**Background**

Builders of radio-controlled models and small robot joints need a digital high-torque servo. It combines a motor, gears and position control in one case, and turns an output shaft to the angle commanded by a receiver's pulse. It must fit existing frames and horns. The maker produces small geared mechanisms in metal and plastic, about 100,000 of these servos a year.

**Goals**

- Stall torque 1.99 N·m and no-load speed 375°/s, both at 6 V.
- Hold 3.3 kg at the end of a 20 mm horn for long periods (0.65 N·m).
- Commanded travel of ±90°, with an overrun held safely at full stall torque.
- Survive a stall against a 20 mm horn.
- Let an owner replace damaged gears with hand tools.

**Constraints**

- Mass: 70 g at most, with lead.
- Frame opening: 41 × 20.7 mm, with a lead relief 9 mm wide and 1.5 mm deep at one end.
- Output axis: 10 mm from the middle of the opening toward the lead, centred in the width.
- Fixings: four rubber pads with 4.5 mm necks on 48 × 10 mm, pushed in from the ends.
- Depth: 31 mm at most below the frame's face, 16 mm at most above it, without horn.
- Horn: 25-tooth spline, 5.9 mm outside and 4 mm long, with an M3 central screw.
- Supply: 4.8 to 6 V from the receiver, 4 A at most.
- Lead: at least 230 mm, ending in the usual three-way plug at 2.54 mm pitch, plus in the middle.
- Environment: dry, dusty places; no immersion.
- Tooling: the finest gear hob is module 0.3, and the shop grinds no bore under 3 mm.

The designer's answer:

## What a stalled horn does

At 1.99 N·m a 20 mm horn pushes back with 1.99 / 0.020 = 100 N. This sizes the output bearings. The stall torque itself sizes the teeth, the pins and the end stops. The lasting load, 3.3 kg × 9.81 × 0.020 = 0.65 N·m, sets the heat.

## A narrow window for the ratio

I choose a brushed can motor, 17 × 18 mm. It gives 11.1 mN·m and draws 3.2 A stalled at 6 V, and runs at about 15,200 rpm with a light train. I expect greased gears to pass about 0.8 of the torque.

- Torque needs at least 1.99 / (0.0111 × 0.8) = 224:1.
- Speed allows at most 15,200 × 6 / 375 = 243:1.

I take 243:1. Stall torque then needs an efficiency of only 1.99 / (0.0111 × 243) = 0.74.

## Folding the gears over the motor

| Choice | Result |
|---|---|
| Three meshes | With 12:33 last, the other two need 9.4:1 each. A 9-tooth pinion then needs an 85-tooth wheel, 25.5 mm across at module 0.3. Too wide. |
| Four meshes, each gear on its own pin in a row | 9 + 9 + 9 + 11.25 = 38.25 mm from motor to output, before half the motor at one end and half the output gear at the other. Too long. |
| **Four meshes, folded** | Gears 1 and 3 share a centre pin and gear 2 stands over the motor. Motor to output is 20.25 mm. |

The motor stands upright, so every mesh is a plain spur pair.

| Mesh | Teeth | Module | Wheel width |
|---|---|---|---|
| Motor to gear 1 | 9:51 | 0.3 | 1.2 mm |
| Gear 1 to gear 2 | 11:49 | 0.3 | 1.3 mm |
| Gear 2 to gear 3 | 10:35 | 0.4 | 2.2 mm |
| Gear 3 to output | 12:33 | 0.5 | 3.9 mm |

Small pinions have positive profile shift and their wheels the opposite, so the centre distances stay standard. The motor pinion sits inside a fixed tower with a window for gear 1. Gear 2 is a cup over that tower. Overlapping gears on different axes stand 0.5 mm apart.

## Small teeth, large forces

The first mesh carries 11.1 / 1.35 = 8.2 N, so its wheel can be brass. The last carries 1.99 / 0.00825 = 241 N along the pitch line, 257 N along the tooth normal. From the first pinion onward every gear is case-hardened steel. I estimate 1,900 MPa at most on those flanks at stall, still to be tested.

The centre pin is 2 mm thick. As a simple beam on bush centres 12.1 mm apart, it sees 257 × 6.3 × 5.8 / 12.1 = 776 N·mm from the last mesh alone, or 776 / 0.785 = 990 MPa. Both pins are therefore bought hardened to 60 HRC. The gear bores are reamed to 2.03 mm before hardening, because they are too small for the shop to grind. That costs some play at the horn.

## Holding the horn upright

Plain bushes would fit, but their wear would show as play at the horn. I use two ball bearings, 6 × 12 × 3 mm, with centres 8.7 mm apart. One sits in the gear cover. The other is recessed in the underside of the output gear and shares 1.2 mm of height with its teeth.

With the horn's 100 N at the spline's tip, in the worst direction for each bearing:

- upper bearing: 100 × 15.2 / 8.7 + 257 × 2.25 / 8.7 = about 240 N
- lower bearing: 100 × 6.5 / 8.7 + 257 × 6.45 / 8.7 = about 265 N

The static rating is 295 N. At the expected 0.8 efficiency, though, the motor stalls at 0.0111 × 243 × 0.8 = 2.16 N·m, and the lower load grows to 265 × 2.16 / 1.99 = about 288 N. That is still within the rating, but only by 2%. The lower inner ring sits on a hollow plastic pedestal, tied to the deck's walls by five radial ribs and an arc rib.

## Reading the angle and stopping

A magnetic sensor would avoid a sliding contact but needs a second small board under the output. A 5 kΩ potentiometer needs only three wires. Its shaft rises through the pedestal into an acetal coupler in the output gear. The coupler grips by 0.06 mm in each driving direction and can shift 0.2 mm each way, so an axis offset causes no play and little side load.

A lug on the output gear meets two buttresses in the cover at ±97°. That is 7° past the commanded travel and 13° before the potentiometer's ends. At stall, 1.99 / 0.0073 = 273 N bears on 2.4 × 2.4 mm, or 47 MPa.

## A case that carries heat away

Holding 0.65 N·m takes 0.65 / (243 × 0.74) = 3.6 mN·m from the motor, about 1.1 A. With 6 / 3.2 = 1.9 Ω this makes about 2.3 W of heat. An all-plastic case would keep it around the motor. The middle layer is therefore an aluminium band with a cradle bored 17.06 mm for the can. Plastic parts above and below carry the detailed shapes. Four 2 × 32 mm screws pass through the stack from below and cut into the gear cover.

## Pieces, materials and processes

| Piece | Material | Process and what it asks |
|---|---|---|
| Gear deck, gear cover, bottom cover | PA6-GF30 | Injection moulded; thin even walls and draft |
| Middle case | Aluminium 6063-T6 | Extruded, sawn, milled, anodised; one section along its length |
| Grommet | NBR | Moulded |
| Motor pinion | 42CrMo4 | Turned and hobbed; its 0.35 mm wall stays tough for the press fit |
| First wheel | Brass C360 | Turned, broached, hobbed |
| Second and third wheels | 16MnCr5 | Turned, broached, hobbed, case-hardened |
| First, second and third pinions | 16MnCr5 | Turned, hobbed, case-hardened; teeth turned down to a press-in stub |
| Output gear | 16MnCr5 | Metal injection moulded, tapped, case-hardened, ground at the bearing seats |
| Coupler | Acetal | Injection moulded |
| Three pin bushes | Brass C360 | Turned, knurled, reamed |
| Control board | FR4 | Etched, placed and reflowed |

Bought parts are the motor, potentiometer, bearings, pins, screws, plug and wire.

## Wires and board

The board lies in the bottom cover and is soldered to the motor's tabs. The 260 mm three-wire lead leaves through the grommet, which the closing case squeezes by 0.3 mm. The plug is rated at 3.5 A against a 3.2 A stall. The potentiometer wires are about 50 mm long, so the board can be soldered beside the open case; their slack lies in a loop above it.

Plain reversing at full speed would add the motor's own voltage to the supply's and briefly draw about twice the stall current, 6.4 A. The controller must therefore short the motor first and add reverse drive only in step with its slowing. While the motor still makes E volts, reverse drive is on for at most 1 − E / 6 of the time. The current then averages at most (E + 6 × (1 − E / 6)) / 1.9 = 6 / 1.9 = 3.2 A. Drive grows to full as the motor slows, so a load pulling the horn on is stopped too.

## Building and repairing

1. Fit the lower bush, short pin, motor and potentiometer to the deck, then slide on the band.
2. Wire the board, solder it to the motor and centre the potentiometer on a neutral pulse.
3. Lower gear 1 beside its place, slide it 0.81 mm into mesh and drop in the centre pin.
4. Add gear 2, the output gear, gear 3 and the upper bearing, greasing each gear.
5. Fit both covers and drive the four screws.

For repair, the screws free the gear cover. The upper bearing is a thumb-push fit, so it comes off to release gear 3, then the output gear, gear 2, the centre pin and gear 1. The motor pinion is pressed on and stays with the motor.

## Check against the brief

| Target | Verdict |
|---|---|
| 1.99 N·m stall | To be tested; needs 0.74 efficiency, 0.8 expected |
| 375°/s | To be tested; leaves little for drag |
| 3.3 kg at 20 mm for long | To be tested for motor temperature |
| ±90° and safe overrun | Travel met, stops at ±97°; stop strength to be tested |
| Stall against a horn | Bearings within rating by calculation; the lower one sees 265 of 295 N at 1.99 N·m and 288 N at the expected 2.16 N·m. Deck and pins to be tested |
| Gear replacement | Met for the output gear and gears 1 to 3; missed for the motor pinion, which is replaced with the motor. Question to the buyer: may that swap take a soldering iron for the motor's two tabs? If not, they need plug-in contacts before release, and height for them at the board |
| 70 g | Met, 62 g |
| Opening and output axis | Met; body 40.5 × 20.2 mm, axis at 10 mm |
| Lead relief | Flange fits, 8 mm wide and 1 mm proud; the 4.4 mm rubber nose must be fed through at a tilt, to be tested |
| Fixing pads | Met; 4.5 mm holes with slots open to the ear tips |
| 31 mm below, 16 mm above | Below met, 28.1 mm; above, 14.2 mm from the ears leaves 1.8 mm for the pads' flanges under them. Question to the buyer: how thick are these? |
| Horn spline and screw | Met; 25 teeth, 5.9 × 4 mm, M3 |
| 4 A supply | Met at stall, 3.2 A; missed on plain reversing at full speed, 6.4 A, until the controller has the rule above, which by calculation keeps it to 3.2 A; the supply current on reversing and the time this adds are to be tested |
| Lead and plug | Met, 260 mm |
| Dry, dusty use | To be tested; stepped joints and a lip at the shaft, but no shaft seal |
| Hobs and bore grinding | Met; finest module 0.3, and the only ground bore is the output gear's 12 mm recess |

The model does not yet include the plug-in contacts and the height for them; it still has the motor's tabs soldered to the board. It also lacks the reversing rule.

Trade-offs, and what they leave open:

- Play at the horn is about 0.9° at nominal sizes, and I expect scatter to add about 0.5°.
- The lower bearing has only a tenth in hand at 1.99 N·m and 2% at 2.16 N·m, and a crash can exceed stall load.
- I estimate that the plastic pedestal tilts 0.65° at stall, still to be tested; what this does to the last mesh's tooth contact must be worked out first.
- There is no brake, so holding a load takes current.

design.py (build123d, millimetres) builds the pieces and their assembly, and ends with product, the parts list, where each made piece names the folder of its shop programs. Its other words: bodies: what moves as one, the first standing still; joins: how the copies of a body hold; joints: a tree, each at 0 in the pose drawn; stops: copies that meet at the end of a range; couples: gears, screws, belts and cables; cables: drawn only; order: each copy with the way it comes from, and how far; show: about six seconds of the product at work; yearly: how many are made in a year; spec: the ratings, loads, sizes and flows of such a product; drives: what moves each axis; tools: tool points with their payload. Part 1 of 2:

FILE: design.py
"""Standard-size digital servo, 20 kg cm: a brushed motor, four spur meshes and a potentiometer in a four-piece case.

The servo's own frame: origin in the middle of the bottom face, Z toward the spline, X toward the lead.
The four case pieces are drawn at their heights in that frame, all others from their own lower face or seat.
"""
import math
from collections import namedtuple

from build123d import *


# Case
LENGTH, WIDTH, CORNER_R = 40.5, 20.2, 0.4
BAND_Z, DECK_Z, COVER_Z, SHOULDER_Z = 6.4, 21.8, 28.1, 36.1  # the three seams and the gear cover's flat top
DRAFT = 0.6
WALL, ROOT_R = 1.2, 0.3  # floors and roofs of the mouldings, and the radius where walls meet them
SCREW_X, SCREW_Y, SCREW_D, SCREW_HEAD_D, SCREW_HEAD_H = 17.75, 7.75, 2, 3.5, 1.3
SCREW_L, SCREW_HOLE, SCREW_PILOT = 32, 2.2, 1.6
POST_R = 2.1  # corner posts round the case screws
RIM, REBATE, REBATE_R, SPIGOT_PLAY, SPIGOT_T = 0.55, 0.8, 1.25, 0.1, 0.65  # stepped joints at both ends of the band
JOINT_WALL = RIM + SPIGOT_PLAY + SPIGOT_T

# Bottom cover
TAPER_H, TAPER_IN, TAPER_R, BLEND_R = 3, 0.9, 0.9, 0.4  # the corners grow rounder toward the bottom, whose edge is blended
RECESS_R, RECESS_H = 2.45, 1.8
DIMPLE_D, DIMPLE_H, GATE_D = 2.6, 0.5, 1
LEDGE_R, BOARD_Z = 3.4, 2.7  # the ledges that carry the board

# Middle case
BAND_WALL, CRADLE_WALL, CRADLE_END_X, CRADLE_PLAY = 1.2, 1.2, -15, 0.06
CHANNEL_D, CORNER_FILL = 2.3, 3.6  # open screw channels

# Gear cover
EAR_SPAN, EAR_T, EAR_R = 56, 2.3, 2.2
MOUNT_X, MOUNT_Y, MOUNT_D, MOUNT_SLOT = 24, 5, 4.5, 2.3  # standard servo mounting, 48 x 10
EAR_PIT_X, EAR_PIT_D, EAR_PIT_H = 25, 2.2, 1.2
GUSSET_T, GUSSET_L, GUSSET_H = 1.4, 6.5, 2.4
PAD_Z, PAD_X, PAD_W, NECK_X, NECK_W = 37.5, -15.6, 19.7, -3, 18.8
DRUM_Z, DRUM_D = 38.3, 19.9
SHAFT_HOLE = 6.5  # the lip round it keeps dirt out of the upper bearing
COVER_WALL, PILOT_Z, RIB_T, BEARING_BOSS_Z = 1.1, 34.6, 1, 34.5
STOP_Z, STOP_Y, STOP_T = 31.7, 5.2, 2.8  # two buttresses take the stall torque: 270 N on a flat of 2.4 x 2.4, 47 MPa

# Gear train, 243 : 1, 20 degree involutes; from the first pinion on all teeth are case-hardened and see 1900 MPa at most at stall
Gear = namedtuple("Gear", "module teeth shift pressure_angle", defaults=(20,))
MOTOR_PINION, FIRST_WHEEL = Gear(0.3, 9, 0.4), Gear(0.3, 51, -0.4)
FIRST_PINION, SECOND_WHEEL = Gear(0.3, 11, 0.4), Gear(0.3, 49, -0.4)
SECOND_PINION, THIRD_WHEEL = Gear(0.4, 10, 0.4), Gear(0.4, 35, -0.4)
THIRD_PINION, OUTPUT_WHEEL = Gear(0.5, 12, 0.3), Gear(0.5, 33, -0.3)
BACKLASH = 0.02  # taken off each tooth
OUTPUT_X = 10
CENTRE_X = OUTPUT_X - THIRD_PINION.module * (THIRD_PINION.teeth + OUTPUT_WHEEL.teeth) / 2
MOTOR_X = CENTRE_X - MOTOR_PINION.module * (MOTOR_PINION.teeth + FIRST_WHEEL.teeth) / 2
PIN_D, PIN_BORE = 2, 2.03  # the pinions run on their pins in grease; with the teeth's play the output has 0.9 degrees of backlash
END_PLAY, FACE_GAP = 0.1, 0.5  # at each thrust face, and between gears that overlap; with both at the ends of their float 0.2 or more is left
PRESS, HARD_PRESS, RING_PRESS, PUSH_FIT = 0.04, 0.015, 0.005, 0.002  # interference in brass and plastic, in a hardened wheel, of the lower and the upper bearing
CENTRE_PIN_L, SHORT_PIN_L, PIN_PIT = 13.8, 9.5, 0.4  # both gear pins are captive between blind seats
BUSH_D, BUSH_L, BUSH_BORE, FLANGE_D, FLANGE_T = 4.4, 1.5, PIN_D, 5, 0.2  # the body is knurled; the bore is H7, a push fit on the pin
BUSH_SEAT = BUSH_D - PRESS
LOWER_BUSH_Z, UPPER_BUSH_Z = 23.8, 34.4  # their thrust faces

# Compound gears: each pinion's teeth are turned down to a stub that is pressed into the wheel's broached bore
Stub = namedtuple("Stub", "d length bore press")
FIRST_STUB, SECOND_STUB, THIRD_STUB = Stub(3.7, 1.2, 3.1, PRESS), Stub(4.5, 2, 4, HARD_PRESS), Stub(6.5, 2.5, 5.2, HARD_PRESS)
SECOND_WHEEL_T, THIRD_WHEEL_T, OUTPUT_T = 1.3, 2.2, 3.9
CUP_D, CUP_BORE = 10, 7.8
FIRST_Z = LOWER_BUSH_Z + END_PLAY
SECOND_Z = FIRST_Z + FIRST_STUB.length + FACE_GAP
THIRD_Z = SECOND_Z + SECOND_WHEEL_T + FACE_GAP
THIRD_WHEEL_Z = THIRD_Z + OUTPUT_T + FACE_GAP
CUP_H = THIRD_WHEEL_Z - FACE_GAP - SECOND_Z
SECOND_PINION_Z = SECOND_Z + CUP_H - SECOND_STUB.length
FIRST_PINION_L = THIRD_Z - END_PLAY / 2 - FIRST_Z  # gears 1 and 3 share the play between them
SECOND_PINION_L = UPPER_BUSH_Z - END_PLAY - SECOND_PINION_Z
THIRD_PINION_L = THIRD_WHEEL_Z + THIRD_STUB.length - THIRD_Z

# Output gear and its bearings
# Stalled against a 20 mm horn, the upper bearing carries 240 N and the lower 265 N; each has a static rating of 295 N.
Bearing = namedtuple("Bearing", "bore d width")
BEARING, RING_T = Bearing(6, 12, 3), 0.8  # MR126
OUTPUT_Z, UPPER_BEARING_Z, TIP_Z, OUTPUT_PLAY = SECOND_Z, 34.3, 42.3, 0.15
HUB_D, HUB_H, ABUTMENT_D = 14.2, THIRD_Z - OUTPUT_Z, 7.4
JOURNAL_D, RECESS_D = BEARING.bore + PUSH_FIT, BEARING.d - RING_PRESS  # js5 and N7
RELIEF_H, RUN_OUT = 0.2, 0.35  # clear of the ring that doesn't bear; groove for the grinding wheel in each shoulder
SPLINE_TEETH, SPLINE_D, SPLINE_ROOT_D, SPLINE_L = 25, 5.9, 5.3, 4  # 25T servo horn spline
SPLINE_LAND, SPLINE_GAP = 0.1, 0.14  # at tip and root of its V serration
HORN_THREAD, HORN_THREAD_L, HORN_DRILL, HORN_DRILL_L = 3, 5.5, 2.5, 7.5  # M3 horn screw
LUG_W, LUG_TOP_Z = 2.6, 34.1  # the stop lug
TRAVEL, OVERTRAVEL, HORN_R = 90, 7, 20  # the stops lie beyond the commanded travel, and 13 degrees short of the potentiometer's ends
STOP_ANGLE = TRAVEL + OVERTRAVEL

# Coupler: it grips the potentiometer's flats and, with its ends, the output gear's pocket; it can shift along both, so the shaft takes up an offset without play
COUPLER_L, COUPLER_W, COUPLER_H, COUPLER_R = 5, 3.6, 2.2, 0.3
COUPLER_GRIP, COUPLER_FLOAT = 0.06, 0.2
GATE_ROOM_W, GATE_ROOM = 1.8, 0.5  # a groove in each long side of the pocket clears the stub of the coupler's gate

# Gear deck
FLOOR_Z, DECK_WALL, LIP, DECK_LIP_H = 23.1, 1.15, 0.85, 0.8
DECK_LIPS = (-15.6, 4.5), (14, 15.6)  # from and to along X; the output gear stands in the gap
TOWER_D, TOWER_ROOM_Z, TOWER_Z, PIN_BOSS_D = 7.2, SECOND_Z, 26.6, 3.8
WINDOW_R, SLIDE_IN = 8.15, 0.81  # room for the first wheel, which slides under the pin boss into mesh
BUSH_BOSS_D, PEDESTAL_D = 6.6, 7.7
ARC_RIB_X, ARC_RIB_R, POT_ROOM_X = -4, 11.6, 1.2
BRACES, BRACE_Z = 5, OUTPUT_Z - 0.4  # with the arc rib they hold the pedestal upright, and end under the output gear's hub

# Motor
MOTOR_D, MOTOR_L, MOTOR_CAP, MOTOR_BOSS_D, MOTOR_BOSS_H = 17, 18, 2, 5, 1
SHAFT_D, SHAFT_L, MOTOR_PINION_L, MOTOR_PINION_BORE = 1.5, 3.5, 2, 1.48  # the pinion's thin wall is of tough steel, which bears the press fit
MOTOR_SCREW_Y, MOTOR_SCREW_D, MOTOR_SCREW_L, MOTOR_SCREW_HOLE = 5.5, 1.6, 3, 1.8
TAB_Y, TAB_W, TAB_T, TAB_L, TAB_HOLE = 6.3, 1.2, 0.3, 1.5, 1.5

# Potentiometer
POT_W, POT_H, POT_BUSH_D, POT_BUSH_H, POT_LUG_T = 9.5, 4.5, 5, 1.1, 0.8
POT_SHAFT_D, POT_SHAFT_L, POT_FLATS, POT_FLAT_L = 3, 9, 2, 2.4
POT_SCREW_Y, POT_SCREW_D, POT_SCREW_L, POT_PILOT, POT_BOSS_D = 6.7, 1.7, 4.5, 1.35, 3.6
POT_PIN_X, POT_PIN_PITCH, POT_PIN_L = -3.8, 2.5, 2

# Control board
BOARD_T, BOARD_X0, BOARD_X1, BOARD_W, BOARD_NOTCH_R = 1, -18.5, 17.5, 16.8, 2.3
LEAD_PAD_X, LEAD_PAD_PITCH, LEAD_HOLE = 14, 2, 1
POT_PAD_X, POT_PAD_Y, POT_PAD_PITCH, POT_HOLE = 10.6, 6.2, 1.8, 0.7

# Grommet, lead and plug
LEAD_Z, WIRE_D, POT_WIRE_D = 5.75, 1.3, 0.6
SLACK_X, SLACK_Y, SLACK_Z, SLACK_R = (2.4, 14.4), 7.6, 11.6, 3  # the loop in which the potentiometer's wires lie
NOTCH_W, NOTCH_H, SQUEEZE = 5.6, 2.9, 0.3  # closing the case squeezes the grommet's neck onto the lead
GROMMET_W, GROMMET_H, GROMMET_T, KEEPER_H = 8, 6.4, 1, 3.7  # outer and inner flange
NOSE_L, NOSE_ROOT, NOSE_TIP = 4.4, (6, 4), (5, 2.8)
PLUG_L, PLUG_W, PLUG_T, PLUG_PITCH, CONTACT_W, CONTACT_L = 14, 7.9, 2.6, 2.54, 1.7, 11  # JR servo plug for 0.64 pins

UP = Align.CENTER, Align.CENTER, Align.MIN
DOWN = Align.CENTER, Align.CENTER, Align.MAX
CORNERS = [(sx, sy) for sx in (-1, 1) for sy in (-1, 1)]
SCREWS = [(sx * SCREW_X, sy * SCREW_Y) for sx, sy in CORNERS]
MOTOR_SCREWS = [(MOTOR_X, s * MOTOR_SCREW_Y) for s in (-1, 1)]
POT_SCREWS = [(OUTPUT_X, s * POT_SCREW_Y) for s in (-1, 1)]
LEAD_PADS = [(LEAD_PAD_X, k * LEAD_PAD_PITCH) for k in (-1, 0, 1)]  # signal, plus, ground
POT_PADS = [(POT_PAD_X + k * POT_PAD_PITCH, POT_PAD_Y) for k in (-1, 0, 1)]  # ground, wiper, plus
TAB_PADS = [(MOTOR_X, s * TAB_Y) for s in (-1, 1)]


def level(z):
    return Plane.XY.offset(z)


def lean(height):
    """How far a drafted wall moves in over that height."""
    return height * math.tan(math.radians(DRAFT))


def drafted(plan, height, angle=DRAFT):
    """A prism on each face of the plan, its walls leaning in by angle."""
    prisms = []
    for face in plan.faces():
        prism = Solid.extrude(face, (0, 0, height))
        walls = [f for f in prism.faces() if abs(f.normal_at().Z) < 0.5]
        prisms.append(prism.draft(walls, Plane(face.center(), z_dir=(0, 0, height)), angle))
    return prisms


def pocket(plan, depth, angle=DRAFT):
    """A drafted hollow with the edges of its floor rounded."""
    hollow, = drafted(plan, depth, angle)
    return hollow.fillet(ROOT_R, hollow.faces().sort_by(Axis.Z)[-1 if depth > 0 else 0].edges())


def outline(z, inset=0.0, radius=CORNER_R):
    """The case's plan at height z, drawn in by inset all round."""
    with BuildSketch(level(z)) as plan:
        RectangleRounded(LENGTH - 2 * inset, WIDTH - 2 * inset, radius)
    return plan.sketch


def corners(radius):
    """Four patches, each round about a case screw and open to its corner."""
    with BuildSketch() as patches:
        with Locations([(sx * (SCREW_X + 5 - radius), sy * (SCREW_Y + 5 - radius)) for sx, sy in CORNERS]):
            RectangleRounded(10, 10, radius)
    return patches.sketch


def room(z, wall, post_r):
    """The plan of the room inside a wall and four corner posts."""
    with BuildSketch(level(z)) as plan:
        Rectangle(LENGTH - 2 * wall, WIDTH - 2 * wall)
        add(corners(post_r), mode=Mode.SUBTRACT)
        fillet([v for v in plan.vertices() if abs(v.X) > LENGTH / 2 - wall - 1e-4 or abs(v.Y) > WIDTH / 2 - wall - 1e-4], 1.5 * ROOT_R)
    return plan.sketch


def disc(z, d, *places):
    with BuildSketch(level(z)) as plan:
        with Locations(*places):
            Circle(d / 2)
    return plan.sketch


def strip(z, x0, x1, width, *ys):
    with BuildSketch(level(z)) as plan:
        with Locations([((x0 + x1) / 2, y) for y in ys or (0,)]):
            Rectangle(x1 - x0, width)
    return plan.sketch


def tip_d(gear):
    return gear.module * (gear.teeth + 2 + 2 * gear.shift)


def root_d(gear):
    return gear.module * (gear.teeth - 2.5 + 2 * gear.shift)


def teeth(gear, z=0.0, outside_d=None, thinner=BACKLASH):
    """The outline of an involute gear with a tooth on +X, turned down to outside_d if that is given."""
    pressure = math.radians(gear.pressure_angle)
    pitch_r, root_r, tip_r = gear.module * gear.teeth / 2, root_d(gear) / 2, (outside_d or tip_d(gear)) / 2
    base_r, foot_r, step = pitch_r * math.cos(pressure), root_r + 0.25 * gear.module, 2 * math.pi / gear.teeth
    thickness = gear.module * (math.pi / 2 + 2 * gear.shift * math.tan(pressure)) - thinner
    involute = lambda angle: math.tan(angle) - angle
    half = lambda r: thickness / (2 * pitch_r) + involute(pressure) - involute(math.acos(min(base_r / r, 1)))
    point = lambda r, angle: (r * math.cos(angle), r * math.sin(angle))
    radii = [foot_r + (tip_r - foot_r) * k / 4 for k in range(5)]
    edges = []
    for middle in (k * step for k in range(gear.teeth)):
        rising, falling = ([Vector(point(r, middle + way * half(r))) for r in radii] for way in (-1, 1))
        edges += [Edge.make_spline(rising), Edge.make_three_point_arc(rising[-1], point(tip_r, middle), falling[-1]), Edge.make_spline(falling[::-1]),
                  Edge.make_three_point_arc(falling[0], point(root_r, middle + step / 2), point(foot_r, middle + step - half(foot_r)))]
    return Face(Wire(edges)).moved(Location((0, 0, z)))


def broached(pinion, stub, z=0.0):
    """A wheel's bore: a drilled hole with a tight groove for each tooth of the pinion's stub."""
    with BuildSketch(level(z)) as bore:
        add(teeth(pinion, 0, stub.d - stub.press, BACKLASH + stub.press))
        Circle(stub.bore / 2)
    return bore.sketch


def serration(z):
    """The horn spline's outline: straight flanks, tooth and gap nearly alike."""
    step = 360 / SPLINE_TEETH
    tip, root = math.degrees(SPLINE_LAND / SPLINE_D), step / 2 - math.degrees(SPLINE_GAP / SPLINE_ROOT_D)
    tooth = (SPLINE_ROOT_D, -root), (SPLINE_D, -tip), (SPLINE_D, tip), (SPLINE_ROOT_D, root)
    with BuildSketch(level(z)) as plan:
        Polygon(*[Vector(d / 2, 0).rotate(Axis.Z, k * step + angle) for k in range(SPLINE_TEETH) for d, angle in tooth], align=None)
    return plan.sketch


def rim_edges(part, z, d):
    """The circular edges of diameter d at height z."""
    return [e for e in part.edges().filter_by(GeomType.CIRCLE) if abs(e.arc_center.Z - z) < 1e-4 and abs(2 * e.radius - d) < 1e-3]


def turned(*points):
    """A half section through points (diameter, z)."""
    with BuildSketch(Plane.XZ) as section:
        Polygon(*[(d / 2, z) for d, z in points], align=None)
    return section.sketch


def make_bottom_cover():
    top = BAND_Z + REBATE
    with BuildPart() as cover:
        loft([outline(0, TAPER_IN, TAPER_R), outline(TAPER_H, lean(BAND_Z - TAPER_H), TAPER_R), outline(BAND_Z)], ruled=True)
        fillet(cover.faces().sort_by(Axis.Z)[0].edges(), BLEND_R)
        add(drafted(outline(BAND_Z, RIM + SPIGOT_PLAY, REBATE_R), REBATE, 5))  # the lip that enters the band
        add(drafted(room(top, JOINT_WALL, POST_R), BOARD_Z - top), mode=Mode.SUBTRACT)
        add(pocket(room(BOARD_Z, JOINT_WALL + 0.1, LEDGE_R), WALL - BOARD_Z, 1), mode=Mode.SUBTRACT)
        add(drafted(corners(RECESS_R), RECESS_H, 2), mode=Mode.SUBTRACT)
        extrude(disc(0, SCREW_HOLE, *SCREWS), top, mode=Mode.SUBTRACT)
        extrude(strip(LEAD_Z - NOTCH_H / 2, LENGTH / 2 - 2, LENGTH / 2 + 1, NOTCH_W), NOTCH_H, mode=Mode.SUBTRACT)
        add(drafted(disc(WALL, DIMPLE_D + 2, (0, 0)), 0.3, 45))  # keeps the floor's thickness behind the dimple
        add(drafted(disc(0, DIMPLE_D, (0, 0)), DIMPLE_H, 15), mode=Mode.SUBTRACT)
        add(drafted(disc(0, GATE_D, (0, 0)), DIMPLE_H, -2))  # the gate's pip, trimmed level with the face
    return cover.part


def band_section(bore_d):
    """The extruded section: a tube with a cradle for the motor and an open screw channel in each corner."""
    with BuildSketch() as cradle:
        with Locations((MOTOR_X, 0)):
            Circle(MOTOR_D / 2 + CRADLE_WALL)
        add(strip(0, -LENGTH, MOTOR_X, WIDTH), mode=Mode.SUBTRACT)
        add(strip(0, CRADLE_END_X, MOTOR_X, WIDTH))
    with BuildSketch() as voids:
        Rectangle(LENGTH - 2 * BAND_WALL, WIDTH - 2 * BAND_WALL)
        chamfer(voids.vertices(), CORNER_FILL)
        add(cradle.sketch, mode=Mode.SUBTRACT)
        with Locations(SCREWS):
            Circle(CHANNEL_D / 2)
        with Locations((MOTOR_X, 0)):
            Circle(bore_d / 2)
        fillet([v for v in voids.vertices() if min(math.dist((v.X, v.Y), s) for s in SCREWS) < CHANNEL_D and abs(v.X) < SCREW_X + 1], 0.25)
        fillet([v for v in voids.vertices() if abs(abs(v.Y) - WIDTH / 2 + BAND_WALL) < 1e-4 and abs(v.X) < -MOTOR_X], 0.4)
    with BuildSketch() as section:
        add(outline(0))
        add(voids.sketch, mode=Mode.SUBTRACT)
    return section.sketch


def make_middle_case():
    with BuildPart() as case:
        extrude(band_section(MOTOR_D + CRADLE_PLAY).moved(Location((0, 0, BAND_Z))), DECK_Z - BAND_Z, dir=(0, 0, 1))
        for z in (BAND_Z, DECK_Z - REBATE):
            extrude(outline(z, RIM, REBATE_R), REBATE, mode=Mode.SUBTRACT)
        extrude(strip(BAND_Z, LENGTH / 2 - 2, LENGTH / 2 + 1, NOTCH_W), REBATE, mode=Mode.SUBTRACT)  # for the grommet
    return case.part


def make_gear_deck():
    spigot_z, lip_y = DECK_Z - REBATE, WIDTH / 2 - DECK_WALL - LIP / 2
    centre, motor, output = (CENTRE_X, 0), (MOTOR_X, 0), (OUTPUT_X, 0)
    boss_z, lug_z = LOWER_BUSH_Z - FLANGE_T, DECK_Z - POT_H + POT_LUG_T
    with BuildSketch(level(COVER_Z)) as tray:
        add(room(0, DECK_WALL, POST_R))
        for x0, x1 in DECK_LIPS:
            add(strip(0, x0 - 0.5 * (x0 < 0), x1 + 0.5 * (x0 > 0), LIP, -lip_y, lip_y), mode=Mode.SUBTRACT)
    with BuildSketch(level(COVER_Z)) as lips:  # they locate the gear cover
        for x0, x1 in DECK_LIPS:
            with Locations([((x0 + x1) / 2, s * lip_y) for s in (-1, 1)]):
                SlotOverall(x1 - x0, LIP - 0.02)
    with BuildSketch(level(spigot_z)) as pot_room:
        add(room(0, JOINT_WALL, POST_R))
        add(strip(0, -LENGTH, POT_ROOM_X, WIDTH), mode=Mode.SUBTRACT)
    with BuildSketch(level(FLOOR_Z)) as arc_rib:
        with Locations((ARC_RIB_X, 0)):
            Circle(ARC_RIB_R + WALL)
            Circle(ARC_RIB_R, mode=Mode.SUBTRACT)
        add(strip(0, 0, LENGTH, WIDTH - DECK_WALL), mode=Mode.INTERSECT)
    with BuildSketch(level(FLOOR_Z)) as braces:  # from the pedestal to the walls and the corner posts
        with Locations(output):
            with PolarLocations(BEARING.bore / 2, BRACES, -90, 180, endpoint=True):
                Rectangle(WIDTH, WALL, align=(Align.MIN, Align.CENTER))
        add(room(0, DECK_WALL - 2 * ROOT_R, POST_R - 2 * ROOT_R), mode=Mode.INTERSECT)
    with BuildPart() as tower:  # over the motor's pinion, open toward the first wheel
        add(drafted(disc(FLOOR_Z, TOWER_D, motor), TOWER_Z - FLOOR_Z, 1))
        add(drafted(disc(FLOOR_Z, 2 * WINDOW_R, centre), TOWER_Z - FLOOR_Z, -1), mode=Mode.SUBTRACT)
        add(drafted(disc(TOWER_ROOM_Z, PIN_BOSS_D, motor), SECOND_PINION_Z - END_PLAY - TOWER_ROOM_Z, 1))
    with BuildPart() as pedestal:  # carries the lower bearing's inner ring; the side that the mesh unloads is hollowed to let the first wheel in
        add(drafted(disc(FLOOR_Z, PEDESTAL_D, output), OUTPUT_Z - FLOOR_Z, 1))
        extrude(disc(OUTPUT_Z, BEARING.bore - 0.01, output), BEARING.width - 0.1)
        chamfer(pedestal.edges().group_by(Axis.Z)[-1], 0.3)
        add(drafted(disc(boss_z, tip_d(FIRST_WHEEL) + 0.18, (CENTRE_X + SLIDE_IN, 0)), OUTPUT_Z + BEARING.width - boss_z, -DRAFT), mode=Mode.SUBTRACT)
    with BuildPart() as deck:
        add(drafted(outline(DECK_Z), COVER_Z - DECK_Z))
        add(drafted(outline(DECK_Z, RIM + SPIGOT_PLAY, REBATE_R), -REBATE, 5))
        add(pocket(tray.sketch, FLOOR_Z - COVER_Z), mode=Mode.SUBTRACT)
        add(drafted(lips.sketch, DECK_LIP_H, 2))
        add(drafted(pot_room.sketch, REBATE, 2), mode=Mode.SUBTRACT)
        add(drafted(disc(spigot_z, MOTOR_D + 0.2, motor), REBATE, 2), mode=Mode.SUBTRACT)
        extrude(arc_rib.sketch, BRACE_Z - FLOOR_Z)
        add(drafted(braces.sketch, BRACE_Z - FLOOR_Z))
        add([tower.part, pedestal.part])
        add(drafted(disc(FLOOR_Z, BUSH_BOSS_D, centre), boss_z - FLOOR_Z, 5))
        add(drafted(disc(DECK_Z, POT_BOSS_D, *POT_SCREWS), lug_z - DECK_Z, 1))
        extrude(strip(DECK_Z, OUTPUT_X - RIB_T, OUTPUT_X + RIB_T, 1.2, *(s * lip_y for s in (-1, 1))), -REBATE)
        extrude(disc(lug_z, POT_PILOT, *POT_SCREWS), POT_SCREW_L - POT_LUG_T + 0.6, mode=Mode.SUBTRACT)
        add(drafted(disc(DECK_Z, MOTOR_BOSS_D + 0.06, motor), TOWER_ROOM_Z - DECK_Z), mode=Mode.SUBTRACT)
        extrude(disc(DECK_Z, MOTOR_SCREW_HOLE, *MOTOR_SCREWS), FLOOR_Z - DECK_Z, mode=Mode.SUBTRACT)
        extrude(disc(TOWER_Z, PIN_D, motor), SHORT_PIN_L, mode=Mode.SUBTRACT)
        extrude(disc(LOWER_BUSH_Z, BUSH_SEAT, centre), -BUSH_L, mode=Mode.SUBTRACT)
        extrude(disc(DECK_Z, POT_BUSH_D + 0.06, output), POT_BUSH_H + 0.1, mode=Mode.SUBTRACT)
        add(drafted(disc(DECK_Z, POT_BUSH_D + 0.6, output), 0.3, 45), mode=Mode.SUBTRACT)  # lead-in
        add(drafted(disc(DECK_Z, POT_SHAFT_D + 0.3, output), COVER_Z + 1 - DECK_Z, 0.5), mode=Mode.SUBTRACT)
        extrude(disc(spigot_z, SCREW_HOLE, *SCREWS), COVER_Z - spigot_z, mode=Mode.SUBTRACT)
        chamfer(rim_edges(deck, boss_z, BUSH_SEAT) + rim_edges(deck, SECOND_PINION_Z - END_PLAY, PIN_D), 0.15)
    return deck.part


def cover_hollow(wall):
    """What the gear cover's pad and drum enclose behind a wall of that thickness."""
    low = SHOULDER_Z - WALL
    with BuildPart() as hollow:
        add(drafted(strip(low, PAD_X + wall, OUTPUT_X, NECK_W - 2 * wall), PAD_Z - wall - low, 2))
        add(drafted(disc(low, DRUM_D - 2 * wall, (OUTPUT_X, 0)), DRUM_Z - wall - low, 2))
    return hollow.part


def make_gear_cover():
    output, pins = (OUTPUT_X, 0), [(CENTRE_X, 0), (MOTOR_X, 0)]
    boss_z, stop_y = UPPER_BUSH_Z + FLANGE_T, WIDTH / 2 - COVER_WALL + 0.15
    seat_d, seat_z, race_d = BEARING.d, UPPER_BEARING_Z + BEARING.width + OUTPUT_PLAY, BEARING.bore + 3 * RING_T
    lip_z = seat_z + OUTPUT_PLAY
    with BuildSketch(level(COVER_Z)) as ears:
        RectangleRounded(EAR_SPAN, WIDTH, EAR_R)
        with Locations([(sx * MOUNT_X, sy * MOUNT_Y) for sx, sy in CORNERS]):
            Circle(MOUNT_D / 2, mode=Mode.SUBTRACT)
        with Locations([(sx * EAR_SPAN / 2, sy * MOUNT_Y) for sx, sy in CORNERS]):
            Rectangle(EAR_SPAN - 2 * MOUNT_X, MOUNT_SLOT, mode=Mode.SUBTRACT)
        fillet([v for v in ears.vertices() if abs(abs(abs(v.Y) - MOUNT_Y) - MOUNT_SLOT / 2) < 1e-4], 0.25)
    with BuildSketch(Plane.XZ) as gussets:
        for s in (-1, 1):
            heel, toe = s * (LENGTH / 2 - 0.5), s * (LENGTH / 2 + GUSSET_L)
            Polygon(*[(heel, COVER_Z + EAR_T), (toe, COVER_Z + EAR_T), (heel, COVER_Z + EAR_T + GUSSET_H)][::s], align=None)
    with BuildSketch(level(SHOULDER_Z)) as pad:
        add(strip(0, PAD_X, NECK_X, PAD_W))
        add(strip(0, NECK_X, OUTPUT_X, NECK_W))
    with BuildSketch(level(STOP_Z)) as stops:
        for s in (-1, 1):  # each lies flat against the lug's flank
            with Locations(Location(output, s * STOP_ANGLE) * Location((0, s * (LUG_W + STOP_T) / 2))):
                Rectangle(WIDTH, STOP_T, align=(Align.MIN, Align.CENTER))
        add(strip(0, 0, LENGTH, stop_y - STOP_Y, *(s * (stop_y + STOP_Y) / 2 for s in (-1, 1))), mode=Mode.INTERSECT)
    seat = turned((0, STOP_Z), (seat_d + 0.46, STOP_Z), (seat_d + 0.4, BEARING_BOSS_Z), (seat_d, BEARING_BOSS_Z + 0.35), (seat_d, seat_z),
                  (race_d, seat_z), (race_d - 0.3, lip_z), (SHAFT_HOLE, lip_z), (SHAFT_HOLE, DRUM_Z), (0, DRUM_Z))  # the lip clears the inner ring
    with BuildPart() as cover:
        add(drafted(outline(COVER_Z), SHOULDER_Z - COVER_Z))
        add(drafted(ears.sketch, EAR_T))
        extrude(gussets.sketch, GUSSET_T / 2, both=True)
        add(drafted(pad.sketch, PAD_Z - SHOULDER_Z, 2))
        revolve(turned((0, SHOULDER_Z), (DRUM_D, SHOULDER_Z), (DRUM_D - 0.1, DRUM_Z), (0, DRUM_Z)).moved(Location(output)), Axis((*output, 0), (0, 0, 1)))
        fillet(rim_edges(cover, DRUM_Z, DRUM_D - 0.1), 0.2)
        add(pocket(room(COVER_Z, COVER_WALL, POST_R), SHOULDER_Z - WALL - COVER_Z), mode=Mode.SUBTRACT)
        add(cover_hollow(WALL), mode=Mode.SUBTRACT)
        add(drafted(disc(BEARING_BOSS_Z, BEARING.d + 2 * WALL, output), PAD_Z - BEARING_BOSS_Z, -1))
        add(drafted(disc(boss_z, BUSH_BOSS_D, *pins), PAD_Z - 0.2 - boss_z, -1))
        add(drafted(strip(boss_z, CENTRE_X, OUTPUT_X, 1.5 * RIB_T), PAD_Z - 0.2 - boss_z, -1))  # a web holds the last mesh's centres
        add(drafted(strip(SHOULDER_Z - 1, PAD_X + 0.6, OUTPUT_X, RIB_T), PAD_Z - SHOULDER_Z + 0.8, -1))  # ribs tie the three seats together and to the walls
        for x, _ in pins:
            add(drafted(strip(SHOULDER_Z - 1, x - RIB_T / 2, x + RIB_T / 2, NECK_W - 1), PAD_Z - SHOULDER_Z + 0.8, -1))
        add(drafted(stops.sketch, PAD_Z - 0.2 - STOP_Z, -DRAFT))
        revolve(seat.moved(Location(output)), Axis((*output, 0), (0, 0, 1)), mode=Mode.SUBTRACT)
        extrude(disc(UPPER_BUSH_Z, BUSH_SEAT, *pins), BUSH_L, mode=Mode.SUBTRACT)
        extrude(disc(UPPER_BUSH_Z + BUSH_L, PIN_D + 0.3, *pins), PIN_PIT, mode=Mode.SUBTRACT)
        extrude(disc(COVER_Z, SCREW_PILOT, *SCREWS), PILOT_Z - COVER_Z, mode=Mode.SUBTRACT)
        add(drafted(disc(COVER_Z, EAR_PIT_D, (-EAR_PIT_X, 0), (EAR_PIT_X, 0)), EAR_PIT_H, 3), mode=Mode.SUBTRACT)
        chamfer(rim_edges(cover, COVER_Z, SCREW_PILOT), 0.3)
        chamfer(rim_edges(cover, boss_z, BUSH_SEAT), 0.15)
    return cover.part


def grommet_bore(x0, x1):
    with BuildSketch(Plane.YZ.offset(x0)) as slot:
        SlotOverall(3 * WIRE_D, WIRE_D)
    return extrude(slot.sketch, x1 - x0, mode=Mode.PRIVATE)


def make_grommet():
    """Along X from the case's end face, about the lead."""
    neck = JOINT_WALL + 0.1

    def face(x, width, height, radius):
        with BuildSketch(Plane.YZ.offset(x)) as section:
            RectangleRounded(width, height, radius)
        return section.sketch

    with BuildPart() as grommet:
        extrude(face(0, GROMMET_W, GROMMET_H, 0.8), GROMMET_T)
        extrude(face(0, NOTCH_W, NOTCH_H + SQUEEZE, 0.2), -neck)
        extrude(face(-neck, GROMMET_W, KEEPER_H, 0.5), -GROMMET_T)
        loft([face(GROMMET_T, *NOSE_ROOT, 1.3), face(GROMMET_T + NOSE_L, *NOSE_TIP, 1.3)])
        add(grommet_bore(-neck - GROMMET_T, GROMMET_T + NOSE_L), mode=Mode.SUBTRACT)
    return grommet.part


def make_motor_pinion():
    with BuildPart() as pinion:
        extrude(teeth(MOTOR_PINION), MOTOR_PINION_L)
        Cylinder(MOTOR_PINION_BORE / 2, MOTOR_PINION_L, align=UP, mode=Mode.SUBTRACT)
    return pinion.part


def pinion_with_stub(gear, stub, length, stub_below):
    with BuildPart() as pinion:
        extrude(teeth(gear), length)
        z0 = 0 if stub_below else length - stub.length
        revolve(turned((stub.d, z0), (10, z0), (10, z0 + stub.length), (stub.d, z0 + stub.length)), Axis.Z, mode=Mode.SUBTRACT)
        Cylinder(PIN_BORE / 2, length, align=UP, mode=Mode.SUBTRACT)
    return pinion.part


def make_first_pinion():
    return pinion_with_stub(FIRST_PINION, FIRST_STUB, FIRST_PINION_L, True)


def make_second_pinion():
    return pinion_with_stub(SECOND_PINION, SECOND_STUB, SECOND_PINION_L, True)


def make_third_pinion():
    return pinion_with_stub(THIRD_PINION, THIRD_STUB, THIRD_PINION_L, False)


def make_first_wheel():
    with BuildPart() as wheel:
        extrude(teeth(FIRST_WHEEL), FIRST_STUB.length)
        extrude(broached(FIRST_PINION, FIRST_STUB), FIRST_STUB.length, mode=Mode.SUBTRACT)
    return wheel.part


def make_second_wheel():
    """A cup that sits over the deck's tower."""
    with BuildPart() as wheel:
        extrude(teeth(SECOND_WHEEL), SECOND_WHEEL_T)
        Cylinder(CUP_D / 2, CUP_H, align=UP)
        chamfer(rim_edges(wheel, CUP_H, CUP_D), 0.3)
        Cylinder(CUP_BORE / 2, CUP_H - SECOND_STUB.length, align=UP, mode=Mode.SUBTRACT)
        extrude(broached(SECOND_PINION, SECOND_STUB), CUP_H, mode=Mode.SUBTRACT)
    return wheel.part


def make_third_wheel():
    with BuildPart() as wheel:
        extrude(teeth(THIRD_WHEEL), THIRD_WHEEL_T)
        extrude(broached(THIRD_PINION, THIRD_STUB), THIRD_WHEEL_T, mode=Mode.SUBTRACT)
    return wheel.part


def make_output_gear():
    face_z, seat_z, top = HUB_H + OUTPUT_T, UPPER_BEARING_Z - OUTPUT_Z, TIP_Z - OUTPUT_Z
    spline_z, shoulder_z = top - SPLINE_L, BEARING.width
    room_z, race_d = shoulder_z + RELIEF_H, BEARING.d - 2 * RING_T
    with BuildSketch(level(face_z)) as lug:  # it stands over the teeth that never mesh
        Circle(tip_d(OUTPUT_WHEEL) / 2)
        add(strip(0, 0, LENGTH, LUG_W), mode=Mode.INTERSECT)
    with BuildSketch(level(room_z)) as socket:  # takes the coupler
        RectangleRounded(COUPLER_L - COUPLER_GRIP, COUPLER_W + 2 * COUPLER_FLOAT, COUPLER_R)
    with BuildSketch(level(room_z)) as gate_room:
        RectangleRounded(GATE_ROOM_W, COUPLER_W + 2 * (COUPLER_FLOAT + GATE_ROOM), COUPLER_R)
    with BuildPart() as gear:
        extrude(teeth(OUTPUT_WHEEL, HUB_H), OUTPUT_T)
        revolve(turned((0, 0), (HUB_D, 0), (HUB_D, face_z), (ABUTMENT_D, face_z), (ABUTMENT_D, seat_z), (JOURNAL_D + 2 * RUN_OUT, seat_z), (JOURNAL_D + RUN_OUT, seat_z - RELIEF_H),
                       (JOURNAL_D, seat_z - RELIEF_H), (JOURNAL_D, spline_z - 0.3), (SPLINE_D, spline_z), (0, spline_z)), Axis.Z)
        fillet(rim_edges(gear, face_z, ABUTMENT_D), 0.5)
        extrude(lug.sketch, LUG_TOP_Z - OUTPUT_Z - face_z)
        extrude(serration(spline_z), SPLINE_L)
        revolve(turned((SPLINE_D + 0.2, top - 0.35), (SPLINE_D + 0.2, top), (SPLINE_D - 0.5, top)), Axis.Z, mode=Mode.SUBTRACT)  # lead-in for the horn
        revolve(turned((0, 0), (RECESS_D + 0.6, 0), (RECESS_D, 0.3), (RECESS_D, room_z), (RECESS_D - RUN_OUT, room_z), (RECESS_D - 2 * RUN_OUT, shoulder_z),
                       (race_d, shoulder_z), (race_d, room_z), (0, room_z)), Axis.Z, mode=Mode.SUBTRACT)
        extrude(socket.sketch, COUPLER_H, mode=Mode.SUBTRACT)
        chamfer(gear.faces().filter_by(Plane.XY).filter_by_position(Axis.Z, room_z - 0.01, room_z + 0.01).sort_by(SortBy.AREA)[-1].inner_wires()[0].edges(), 0.3)
        extrude(gate_room.sketch, COUPLER_H, mode=Mode.SUBTRACT)
        revolve(turned((0, top), (0, top - HORN_DRILL_L - 0.45), (HORN_DRILL, top - HORN_DRILL_L), (HORN_DRILL, top - HORN_THREAD_L), (HORN_THREAD, top - HORN_THREAD_L), (HORN_THREAD, top - 0.2), (HORN_THREAD + 0.4, top)), Axis.Z, mode=Mode.SUBTRACT)
    return gear.part


def make_coupler():
    with BuildPart() as coupler:
        with BuildSketch():
            RectangleRounded(COUPLER_L, COUPLER_W, COUPLER_R)
            RectangleRounded(POT_SHAFT_D + 2 * COUPLER_FLOAT, POT_FLATS - COUPLER_GRIP, COUPLER_R, mode=Mode.SUBTRACT)
        extrude(amount=COUPLER_H)
        chamfer(coupler.faces().sort_by(Axis.Z)[0].inner_wires()[0].edges(), 0.3)  # lead-in for the shaft
    return coupler.part


def make_pin_bush():
    """From its thrust face."""
    with BuildPart() as bush:
        revolve(turned((BUSH_BORE, 0), (FLANGE_D, 0), (FLANGE_D, FLANGE_T), (BUSH_D, FLANGE_T), (BUSH_D, BUSH_L - 0.3), (BUSH_D - 0.3, BUSH_L), (BUSH_BORE, BUSH_L)), Axis.Z)
        chamfer(rim_edges(bush, 0, BUSH_BORE), 0.15)
    return bush.part


def board_outline():
    with BuildSketch() as plan:
        add(strip(0, BOARD_X0, BOARD_X1, BOARD_W))
        add(corners(BOARD_NOTCH_R), mode=Mode.SUBTRACT)
    return plan.sketch


def make_control_board():
    with BuildPart() as board:
        extrude(board_outline(), BOARD_T)
        for d, places in ((TAB_HOLE, TAB_PADS), (LEAD_HOLE, LEAD_PADS), (POT_HOLE, POT_PADS)):
            extrude(disc(0, d, *places), BOARD_T, mode=Mode.SUBTRACT)
    return board.part


def make_motor():
    """From its front face."""
    with BuildPart() as motor:
        Cylinder(MOTOR_D / 2, MOTOR_L - MOTOR_CAP, align=DOWN)
        fillet(rim_edges(motor, 0, MOTOR_D), 0.7)
        Cylinder(MOTOR_D / 2 - 0.5, MOTOR_L, align=DOWN)  # brush cap
        Cylinder(MOTOR_BOSS_D / 2, MOTOR_BOSS_H, align=UP)
        chamfer(rim_edges(motor, MOTOR_BOSS_H, MOTOR_BOSS_D), 0.3)
        with Locations([(0, y, -MOTOR_L) for _, y in TAB_PADS]):
            Box(TAB_W, TAB_T, TAB_L, align=DOWN)
        extrude(disc(MOTOR_BOSS_H, SHAFT_D + 0.04, (0, 0)), -MOTOR_L, mode=Mode.SUBTRACT)
        extrude(disc(0, MOTOR_SCREW_D, *[(0, y) for _, y in MOTOR_SCREWS]), -MOTOR_SCREW_L, mode=Mode.SUBTRACT)
    return motor.part


def make_motor_shaft():
    with BuildPart() as shaft:
        extrude(disc(SHAFT_L, SHAFT_D, (0, 0)), MOTOR_BOSS_H + 0.05 - MOTOR_L - SHAFT_L)
        chamfer(rim_edges(shaft, SHAFT_L, SHAFT_D), 0.15)
    return shaft.part


def make_potentiometer():
    """From the face that lies on the deck."""
    with BuildPart() as pot:
        with BuildSketch():
            RectangleRounded(POT_W, POT_W, 1)
        extrude(amount=-POT_H)
        with BuildSketch(level(-POT_H)):
            SlotCenterToCenter(2 * POT_SCREW_Y, POT_BOSS_D, rotation=90)
            with Locations([(0, y) for _, y in POT_SCREWS]):
                Circle(POT_SCREW_D / 2 + 0.1, mode=Mode.SUBTRACT)
        extrude(amount=POT_LUG_T)
        Cylinder(POT_BUSH_D / 2, POT_BUSH_H, align=UP)
        with Locations([(POT_PIN_X, k * POT_PIN_PITCH, -POT_H) for k in (-1, 0, 1)]):
            Box(0.3, 1, POT_PIN_L, align=DOWN)
        extrude(disc(POT_BUSH_H, POT_SHAFT_D + 0.04, (0, 0)), -POT_H, mode=Mode.SUBTRACT)
    return pot.part


def make_potentiometer_shaft():
    with BuildPart() as shaft:
        extrude(disc(POT_SHAFT_L, POT_SHAFT_D, (0, 0)), POT_BUSH_H + 0.05 - POT_H - POT_SHAFT_L)
        chamfer(rim_edges(shaft, POT_SHAFT_L, POT_SHAFT_D), 0.3)
        with BuildSketch(Plane.YZ):  # two flats, each with a lead-in
            flat, foot = POT_FLATS / 2, POT_SHAFT_L - POT_FLAT_L
            Polygon((flat, foot), (POT_SHAFT_D, foot), (POT_SHAFT_D, POT_SHAFT_L), (flat - 0.3, POT_SHAFT_L), (flat, POT_SHAFT_L - 0.3), align=None)
            mirror(about=Plane.YZ)
        extrude(amount=POT_SHAFT_D, both=True, mode=Mode.SUBTRACT)
    return shaft.part


def make_inner_ring(bearing):
    with BuildPart() as ring:
        Cylinder(bearing.bore / 2 + RING_T, bearing.width, align=UP)
        Cylinder(bearing.bore / 2, bearing.width, align=UP, mode=Mode.SUBTRACT)
        chamfer(rim_edges(ring, 0, bearing.bore) + rim_edges(ring, bearing.width, bearing.bore), 0.15)
    return ring.part


def make_outer_ring(bearing):
    """With its balls and cage, which lie a little below its faces."""
    inside, race, w = bearing.bore + 2 * RING_T + 0.04, bearing.d - 2 * RING_T, bearing.width
    with BuildPart() as ring:
        revolve(turned((inside, 0.15), (race, 0.15), (race, 0), (bearing.d, 0), (bearing.d, w), (race, w), (race, w - 0.15), (inside, w - 0.15)), Axis.Z)
        chamfer(rim_edges(ring, 0, bearing.d) + rim_edges(ring, w, bearing.d), 0.15)
    return ring.part


def make_pin(length):
    with BuildPart() as pin:
        Cylinder(PIN_D / 2, length, align=UP)
        chamfer(pin.edges().filter_by(GeomType.CIRCLE), 0.15)
    return pin.part


def make_screw(d, length, head_d, head_h, point):
    """A pan head with a cross recess; point is the length of its tip's cone."""
    tip = max(d - point, 0.4) if point > d / 2 else d - 2 * point
    with BuildPart() as screw:
        with BuildSketch(Plane.XZ):
            with BuildLine():
                Polyline((0.3 * head_d, head_h), (0, head_h), (0, -length), (tip / 2, -length), (d / 2, point - length), (d / 2, 0), (head_d / 2, 0), (head_d / 2, 0.5 * head_h))
                RadiusArc((head_d / 2, 0.5 * head_h), (0.3 * head_d, head_h), -0.3 * head_d)
            make_face()
        revolve(axis=Axis.Z)
        with BuildSketch(Plane.XZ) as wing:
            Polygon((-0.1 * head_d, 0.25 * head_h), (0.1 * head_d, 0.25 * head_h), (0.28 * head_d, head_h), (-0.28 * head_d, head_h), align=None)
        for angle in (0, 90):
            extrude(wing.sketch.rotate(Axis.Z, angle), 0.07 * head_d, both=True, mode=Mode.SUBTRACT)
    return screw.part


def make_plug_housing():
    """Along X from the end where the wires enter, lying on its flat side."""
    ways = [(k * PLUG_PITCH, PLUG_T / 2) for k in (-1, 0, 1)]
    with BuildPart() as plug:
        Box(PLUG_L, PLUG_W, PLUG_T, align=(Align.MIN, Align.CENTER, Align.MIN))
        chamfer(plug.edges().filter_by(Axis.X).group_by(Axis.Z)[-1], 0.6)  # the key
        with BuildSketch(Plane.YZ):
            with Locations(ways):
                Rectangle(CONTACT_W, CONTACT_W)
        extrude(amount=PLUG_L - 1, mode=Mode.SUBTRACT)
        with BuildSketch(Plane.YZ):
            with Locations(ways):
                Rectangle(1, 1)
        extrude(amount=PLUG_L, mode=Mode.SUBTRACT)
        extrude(strip(PLUG_T / 2, 6, 8.5, 1.3, *(y for y, _ in ways)), PLUG_T, mode=Mode.SUBTRACT)  # latch windows
    return plug.part


def make_plug_contact():
    with BuildPart() as contact:
        Box(CONTACT_L, CONTACT_W, CONTACT_W, align=(Align.MIN, Align.CENTER, Align.CENTER))
        with Locations((CONTACT_L, 0, 0)):
            Box(6.5, 0.64, 0.64, align=(Align.MAX, Align.CENTER, Align.CENTER), mode=Mode.SUBTRACT)
    return contact.part


LYING = Location((0, 0, WIDTH / 2), (-90, 0, 0))
AXIS = [0, 1, 0]
LEAD_BENDS = [((31, 3.9, 10.1), -25, 22), ((35.5, 2.4, 10.3), -15, 35), ((41, -0.6, 9.5), -40, 5)]  # place, heading and twist
LOOP_X, LOOP_Y, LOOP_R = 104, -14, 41
PLUG = Location((76, 16, 0), (0, 0, 205))


def at(x, y, z, flipped=False):
    """A place in the servo's own frame."""
    return LYING * Location((x, y, z), (180 * flipped, 0, 0))


def point(x, y, z):
    return [x, z, WIDTH / 2 - y]


def way(x, y, z):
    return [x, z, -y]

if __name__ == "__main__":
    bush, contact = make_pin_bush(), make_plug_contact()
    inner_ring, outer_ring = make_inner_ring(BEARING), make_outer_ring(BEARING)
    case_screw = make_screw(SCREW_D, SCREW_L, SCREW_HEAD_D, SCREW_HEAD_H, 1.6)
    motor_screw = make_screw(MOTOR_SCREW_D, MOTOR_SCREW_L, 3.2, 1.3, 0.2)
    pot_screw = make_screw(POT_SCREW_D, POT_SCREW_L, 3.2, 1.41, 1.36)
    assembly = Compound(children=[
        LYING * make_gear_deck(),  # Gear deck-1
        LYING * make_middle_case(),  # Middle case-1
        LYING * make_gear_cover(),  # Gear cover-1
        LYING * make_bottom_cover(),  # Bottom cover-1
        *[at(x, y, RECESS_H, True) * case_screw for x, y in SCREWS],  # Case screw
        at(LENGTH / 2, 0, LEAD_Z) * make_grommet(),  # Grommet-1
        at(0, 0, BOARD_Z) * make_control_board(),  # Control board-1
        at(MOTOR_X, 0, DECK_Z) * make_motor(),  # Motor-1
        at(MOTOR_X, 0, DECK_Z) * make_motor_shaft(),  # Motor shaft-1
        *[at(x, y, FLOOR_Z) * motor_screw for x, y in MOTOR_SCREWS],  # Motor screw
        at(MOTOR_X, 0, DECK_Z + SHAFT_L - MOTOR_PINION_L) * make_motor_pinion(),  # Motor pinion-1
        at(CENTRE_X, 0, LOWER_BUSH_Z, True) * bush,  # Pin bush-1
        *[at(x, 0, UPPER_BUSH_Z) * bush for x in (CENTRE_X, MOTOR_X)],  # Pin bush
        at(CENTRE_X, 0, LOWER_BUSH_Z - BUSH_L) * make_pin(CENTRE_PIN_L),  # Centre pin-1
        at(MOTOR_X, 0, TOWER_Z) * make_pin(SHORT_PIN_L),  # Short pin-1
        at(CENTRE_X, 0, FIRST_Z) * make_first_wheel(),  # First wheel-1
        at(CENTRE_X, 0, FIRST_Z) * make_first_pinion(),  # First pinion-1
        at(MOTOR_X, 0, SECOND_Z) * make_second_wheel(),  # Second wheel-1
        at(MOTOR_X, 0, SECOND_PINION_Z) * make_second_pinion(),  # Second pinion-1
        at(CENTRE_X, 0, THIRD_WHEEL_Z) * make_third_wheel(),  # Third wheel-1
        at(CENTRE_X, 0, THIRD_Z) * make_third_pinion(),  # Third pinion-1
        at(OUTPUT_X, 0, OUTPUT_Z) * make_output_gear(),  # Output gear-1
        at(OUTPUT_X, 0, OUTPUT_Z + BEARING.width + RELIEF_H) * make_coupler(),  # Coupler-1
        at(OUTPUT_X, 0, UPPER_BEARING_Z) * inner_ring,  # Upper bearing inner ring-1
        at(OUTPUT_X, 0, UPPER_BEARING_Z) * outer_ring,  # Upper bearing outer ring-1
        at(OUTPUT_X, 0, OUTPUT_Z) * inner_ring,  # Lower bearing inner ring-1
        at(OUTPUT_X, 0, OUTPUT_Z) * outer_ring,  # Lower bearing outer ring-1
        at(OUTPUT_X, 0, DECK_Z) * make_potentiometer(),  # Potentiometer-1
        at(OUTPUT_X, 0, DECK_Z) * make_potentiometer_shaft(),  # Potentiometer shaft-1
        *[at(x, y, DECK_Z - POT_H, True) * pot_screw for x, y in POT_SCREWS],  # Potentiometer screw
        PLUG * make_plug_housing(),  # Plug housing-1
        *[PLUG * Location((PLUG_L - 1 - CONTACT_L, k * PLUG_PITCH, PLUG_T / 2)) * contact for k in (-1, 0, 1)],  # Plug contact
    ])


def in_ribbon(k, place, heading, twist):
    """A point of wire k and its direction, where the flat lead heads so many degrees off +x and is twisted out of the upright."""
    frame = Location(place, (0, 0, heading)) * Location((0, 0, 0), (twist, 0, 0))
    return list((frame * Location((0, 0, -k * WIRE_D))).position), list(Plane(frame).x_dir)


def lead_wire(k, finish):
    floor, plug_heading = WIRE_D / 2, PLUG.orientation.Z
    bends = [(point(LENGTH / 2 - JOINT_WALL - GROMMET_T, 0, LEAD_Z), 0, 0), (point(LENGTH / 2 + GROMMET_T + NOSE_L, 0, LEAD_Z), 0, 0), *LEAD_BENDS,
             ((LOOP_X - LOOP_R, LOOP_Y - LOOP_R / 2, 3), -48, 60), ((LOOP_X, LOOP_Y - LOOP_R, floor), 0, 90),
             ((LOOP_X + LOOP_R, LOOP_Y, floor), 90, 90), ((LOOP_X, LOOP_Y + LOOP_R, floor), 180, 90),
             ((PLUG * Location((-6, 0, PLUG_T / 2))).position, plug_heading, 90)]
    contact = (PLUG * Location((PLUG_L - 1 - CONTACT_L, k * PLUG_PITCH, PLUG_T / 2))).position
    through = [(point(*LEAD_PADS[k + 1], BOARD_Z + BOARD_T), way(0.6, -0.22 * k, 0.8)), *(in_ribbon(k, *bend) for bend in bends), (list(contact), list(Plane(PLUG).x_dir))]
    return {"d": WIRE_D, "finish": finish, "through": [["case", p, heading] for p, heading in through]}


def pot_wire(k, finish):
    """One of the potentiometer's wires, about 50 long: enough to solder it to the board beside the open case. The slack lies in a loop above the board's parts."""
    (x0, x1), z, r = SLACK_X, SLACK_Z + k * (POT_WIRE_D + 0.1), SLACK_R
    lug_x, lug_y, (pad_x, pad_y) = OUTPUT_X + POT_PIN_X, k * POT_PIN_PITCH, POT_PADS[k + 1]
    through = [((lug_x, lug_y, DECK_Z - POT_H - POT_PIN_L), (0, 0, -1)), ((lug_x + r, lug_y, z), (1, 0, 0)), ((x1 - r, lug_y, z), (1, 0, 0)), ((x1, (lug_y - SLACK_Y) / 2, z), (0, -1, 0)),
               ((x1 - r, -SLACK_Y, z), (-1, 0, 0)), ((x0 + r, -SLACK_Y, z), (-1, 0, 0)), ((x0, r - SLACK_Y, z), (0, 1, 0)), ((x0, pad_y - r, z), (0, 1, 0)),
               ((x0 + r, pad_y, z), (1, 0, 0)), ((pad_x, pad_y, z - r), (0, 0, -1)), ((pad_x, pad_y, BOARD_Z + BOARD_T), (0, 0, -1))]
    return {"d": POT_WIRE_D, "finish": finish, "through": [["case", point(*p), way(*heading)] for p, heading in through]}


def hinge(name, body, x, z, **more):
    return {"name": name, "type": "hinge", "on": "case", "moves": body, "at": point(x, 0, z), "axis": AXIS, **more}


def mesh(follows, drive, pinion, wheel, between):
    return {"follows": follows, "drive": drive, "ratio": -wheel.teeth / pinion.teeth, "between": between}


def made(folder, material, finish, **more):
    return {"folder": folder, "material": material, "finish": finish, **more}


def put(*copies, side=1, travel=20):
    """From the spline's side, or with side = -1 from below."""
    return {"put": list(copies), "from": way(0, 0, side), "travel": travel}


def group(name, *steps):
    return {"group": name, "steps": [{"put": steps[0]}, *steps[1:]]}


def numbered(name, count):
    return [f"{name}-{k + 1}" for k in range(count)]


MOTOR = "brushed DC motor 17 x 18, shaft 1.5, 6 V, 15400 rpm and 0.1 A free, 11.1 mN m and 3.2 A at stall"
POTENTIOMETER = "servo potentiometer 9.5 mm, 5k linear, 220 deg, shaft 3 with two flats"
BALL_BEARING = "ball bearing MR126 open, greased, 6 x 12 x 3"
SERVO_PLUG = "JR servo plug, keyed, 3 crimp sockets at 2.54 mm, 3.5 A"
CASE_PLASTIC, GEAR_STEEL = "#343842 plastic", "case-hardening steel 16MnCr5"
PIN_STEEL = {"material": "hardened steel, 60 HRC", "finish": "ground steel"}
RING_STEEL = {"material": "bearing steel 100Cr6", "finish": "ground steel"}

product = {
    "name": "Digital metal-gear servo, 20 kg cm",
    "yearly": 100000,
    "pieces": {
        "Gear deck": made("gear_deck", "PA6-GF30", CASE_PLASTIC),
        "Middle case": made("middle_case", "aluminium 6063-T6", "#d93a43 anodised aluminium"),
        "Gear cover": made("gear_cover", "PA6-GF30", CASE_PLASTIC),
        "Bottom cover": made("bottom_cover", "PA6-GF30", CASE_PLASTIC),
        "Grommet": made("grommet", "rubber NBR", "black rubber"),
        "Control board": made("control_board", "FR4", "red"),
        "Motor pinion": made("motor_pinion", "alloy steel 42CrMo4", "steel"),
        "First wheel": made("first_wheel", "brass C360", "brass"),
        "First pinion": made("first_pinion", GEAR_STEEL, "steel"),
        "Second wheel": made("second_wheel", GEAR_STEEL, "steel"),
        "Second pinion": made("second_pinion", GEAR_STEEL, "steel"),
        "Third wheel": made("third_wheel", GEAR_STEEL, "steel"),
        "Third pinion": made("third_pinion", GEAR_STEEL, "steel"),
        "Output gear": made("output_gear", GEAR_STEEL, "steel"),
        "Coupler": made("coupler", "acetal (POM)", "white plastic"),
        "Pin bush": made("pin_bush", "brass C360", "brass"),
        "Case screw": {"bought": f"pan-head tapping screw {SCREW_D} x {SCREW_L}, cross recess, JIS B 1122", "material": "steel", "finish": "blackened steel", "grams": 0.8,
                       "threads": [{"male": True, "d": SCREW_D, "pitch": -0.63, "from": [0, 0, 0], "to": [0, 0, -SCREW_L]}]},
        "Motor screw": {"bought": f"ISO7045 M{MOTOR_SCREW_D}x{MOTOR_SCREW_L}"},  # with a thread-locking patch
        "Potentiometer screw": {"bought": f"TAPPING {POT_SCREW_D}x{POT_SCREW_L}"},
        "Motor": {"bought": MOTOR, "material": "steel", "finish": "zinc steel", "grams": 15,
                  "threads": [{"male": False, "d": MOTOR_SCREW_D, "pitch": 0.35, "from": [0, y, 0], "to": [0, y, -MOTOR_SCREW_L]} for _, y in MOTOR_SCREWS]},
        "Motor shaft": {"bought": MOTOR, "material": "steel", "finish": "steel", "grams": 0.3},
        "Potentiometer": {"bought": POTENTIOMETER, "material": "PBT", "finish": "black plastic", "grams": 0.8},
        "Potentiometer shaft": {"bought": POTENTIOMETER, "material": "brass", "finish": "brass", "grams": 0.6},
        "Upper bearing inner ring": {"bought": BALL_BEARING, "grams": 0.4, **RING_STEEL},
        "Upper bearing outer ring": {"bought": BALL_BEARING, "grams": 0.85, **RING_STEEL},
        "Lower bearing inner ring": {"bought": BALL_BEARING, "grams": 0.4, **RING_STEEL},
        "Lower bearing outer ring": {"bought": BALL_BEARING, "grams": 0.85, **RING_STEEL},
        "Centre pin": {"bought": f"hardened needle roller {PIN_D} x {CENTRE_PIN_L}, DIN 5402", "grams": 0.34, **PIN_STEEL},
        "Short pin": {"bought": f"hardened ground pin {PIN_D} x {SHORT_PIN_L}", "grams": 0.23, **PIN_STEEL},
        "Plug housing": {"bought": SERVO_PLUG, "material": "PA66", "finish": "black plastic", "grams": 0.2},
        "Plug contact": {"bought": SERVO_PLUG, "material": "brass", "finish": "gold", "grams": 0.07},
    },
    "bodies": {
        "case": ["Gear deck-1"],
        "output": ["Output gear-1", "Coupler-1", "Upper bearing inner ring-1", "Lower bearing outer ring-1", "Potentiometer shaft-1"],
        "third gear": ["Third wheel-1", "Third pinion-1"],
        "second gear": ["Second wheel-1", "Second pinion-1"],
        "first gear": ["First wheel-1", "First pinion-1"],
        "rotor": ["Motor shaft-1", "Motor pinion-1"],
    },
    "joins": [
        ["Motor pinion-1", "Motor shaft-1", "press"],
        *[[f"{n} pinion-1", f"{n} wheel-1", "press"] for n in ("First", "Second", "Third")],
        ["Coupler-1", "Output gear-1", "press"],
        ["Coupler-1", "Potentiometer shaft-1", "press"],
        ["Lower bearing outer ring-1", "Output gear-1", "press"],
        ["Upper bearing inner ring-1", "Output gear-1", "press"],  # a thumb's push, so that it comes off to free gear 3; the cover keeps it on
        ["Pin bush-1", "Gear deck-1", "press"],
        ["Pin bush-2", "Gear cover-1", "press"],
        ["Pin bush-3", "Gear cover-1", "press"],
        ["Control board-1", "Motor-1", "solder"],
    ],
    "joints": [
        hinge("output", "output", OUTPUT_X, UPPER_BEARING_Z, range=[-TRAVEL, TRAVEL]),
        hinge("third gear", "third gear", CENTRE_X, THIRD_WHEEL_Z),
        hinge("second gear", "second gear", MOTOR_X, THIRD_WHEEL_Z),
        hinge("first gear", "first gear", CENTRE_X, SECOND_Z),
        hinge("rotor", "rotor", MOTOR_X, DECK_Z),
    ],
    "stops": [{"joint": "output", "at": s * STOP_ANGLE, "between": ["Output gear-1", "Gear cover-1"]} for s in (-1, 1)],
    "couples": [
        mesh("third gear", "output", THIRD_PINION, OUTPUT_WHEEL, ["Third pinion-1", "Output gear-1"]),
        mesh("second gear", "third gear", SECOND_PINION, THIRD_WHEEL, ["Second pinion-1", "Third wheel-1"]),
        mesh("first gear", "second gear", FIRST_PINION, SECOND_WHEEL, ["First pinion-1", "Second wheel-1"]),
        mesh("rotor", "first gear", MOTOR_PINION, FIRST_WHEEL, ["Motor pinion-1", "First wheel-1"]),
    ],
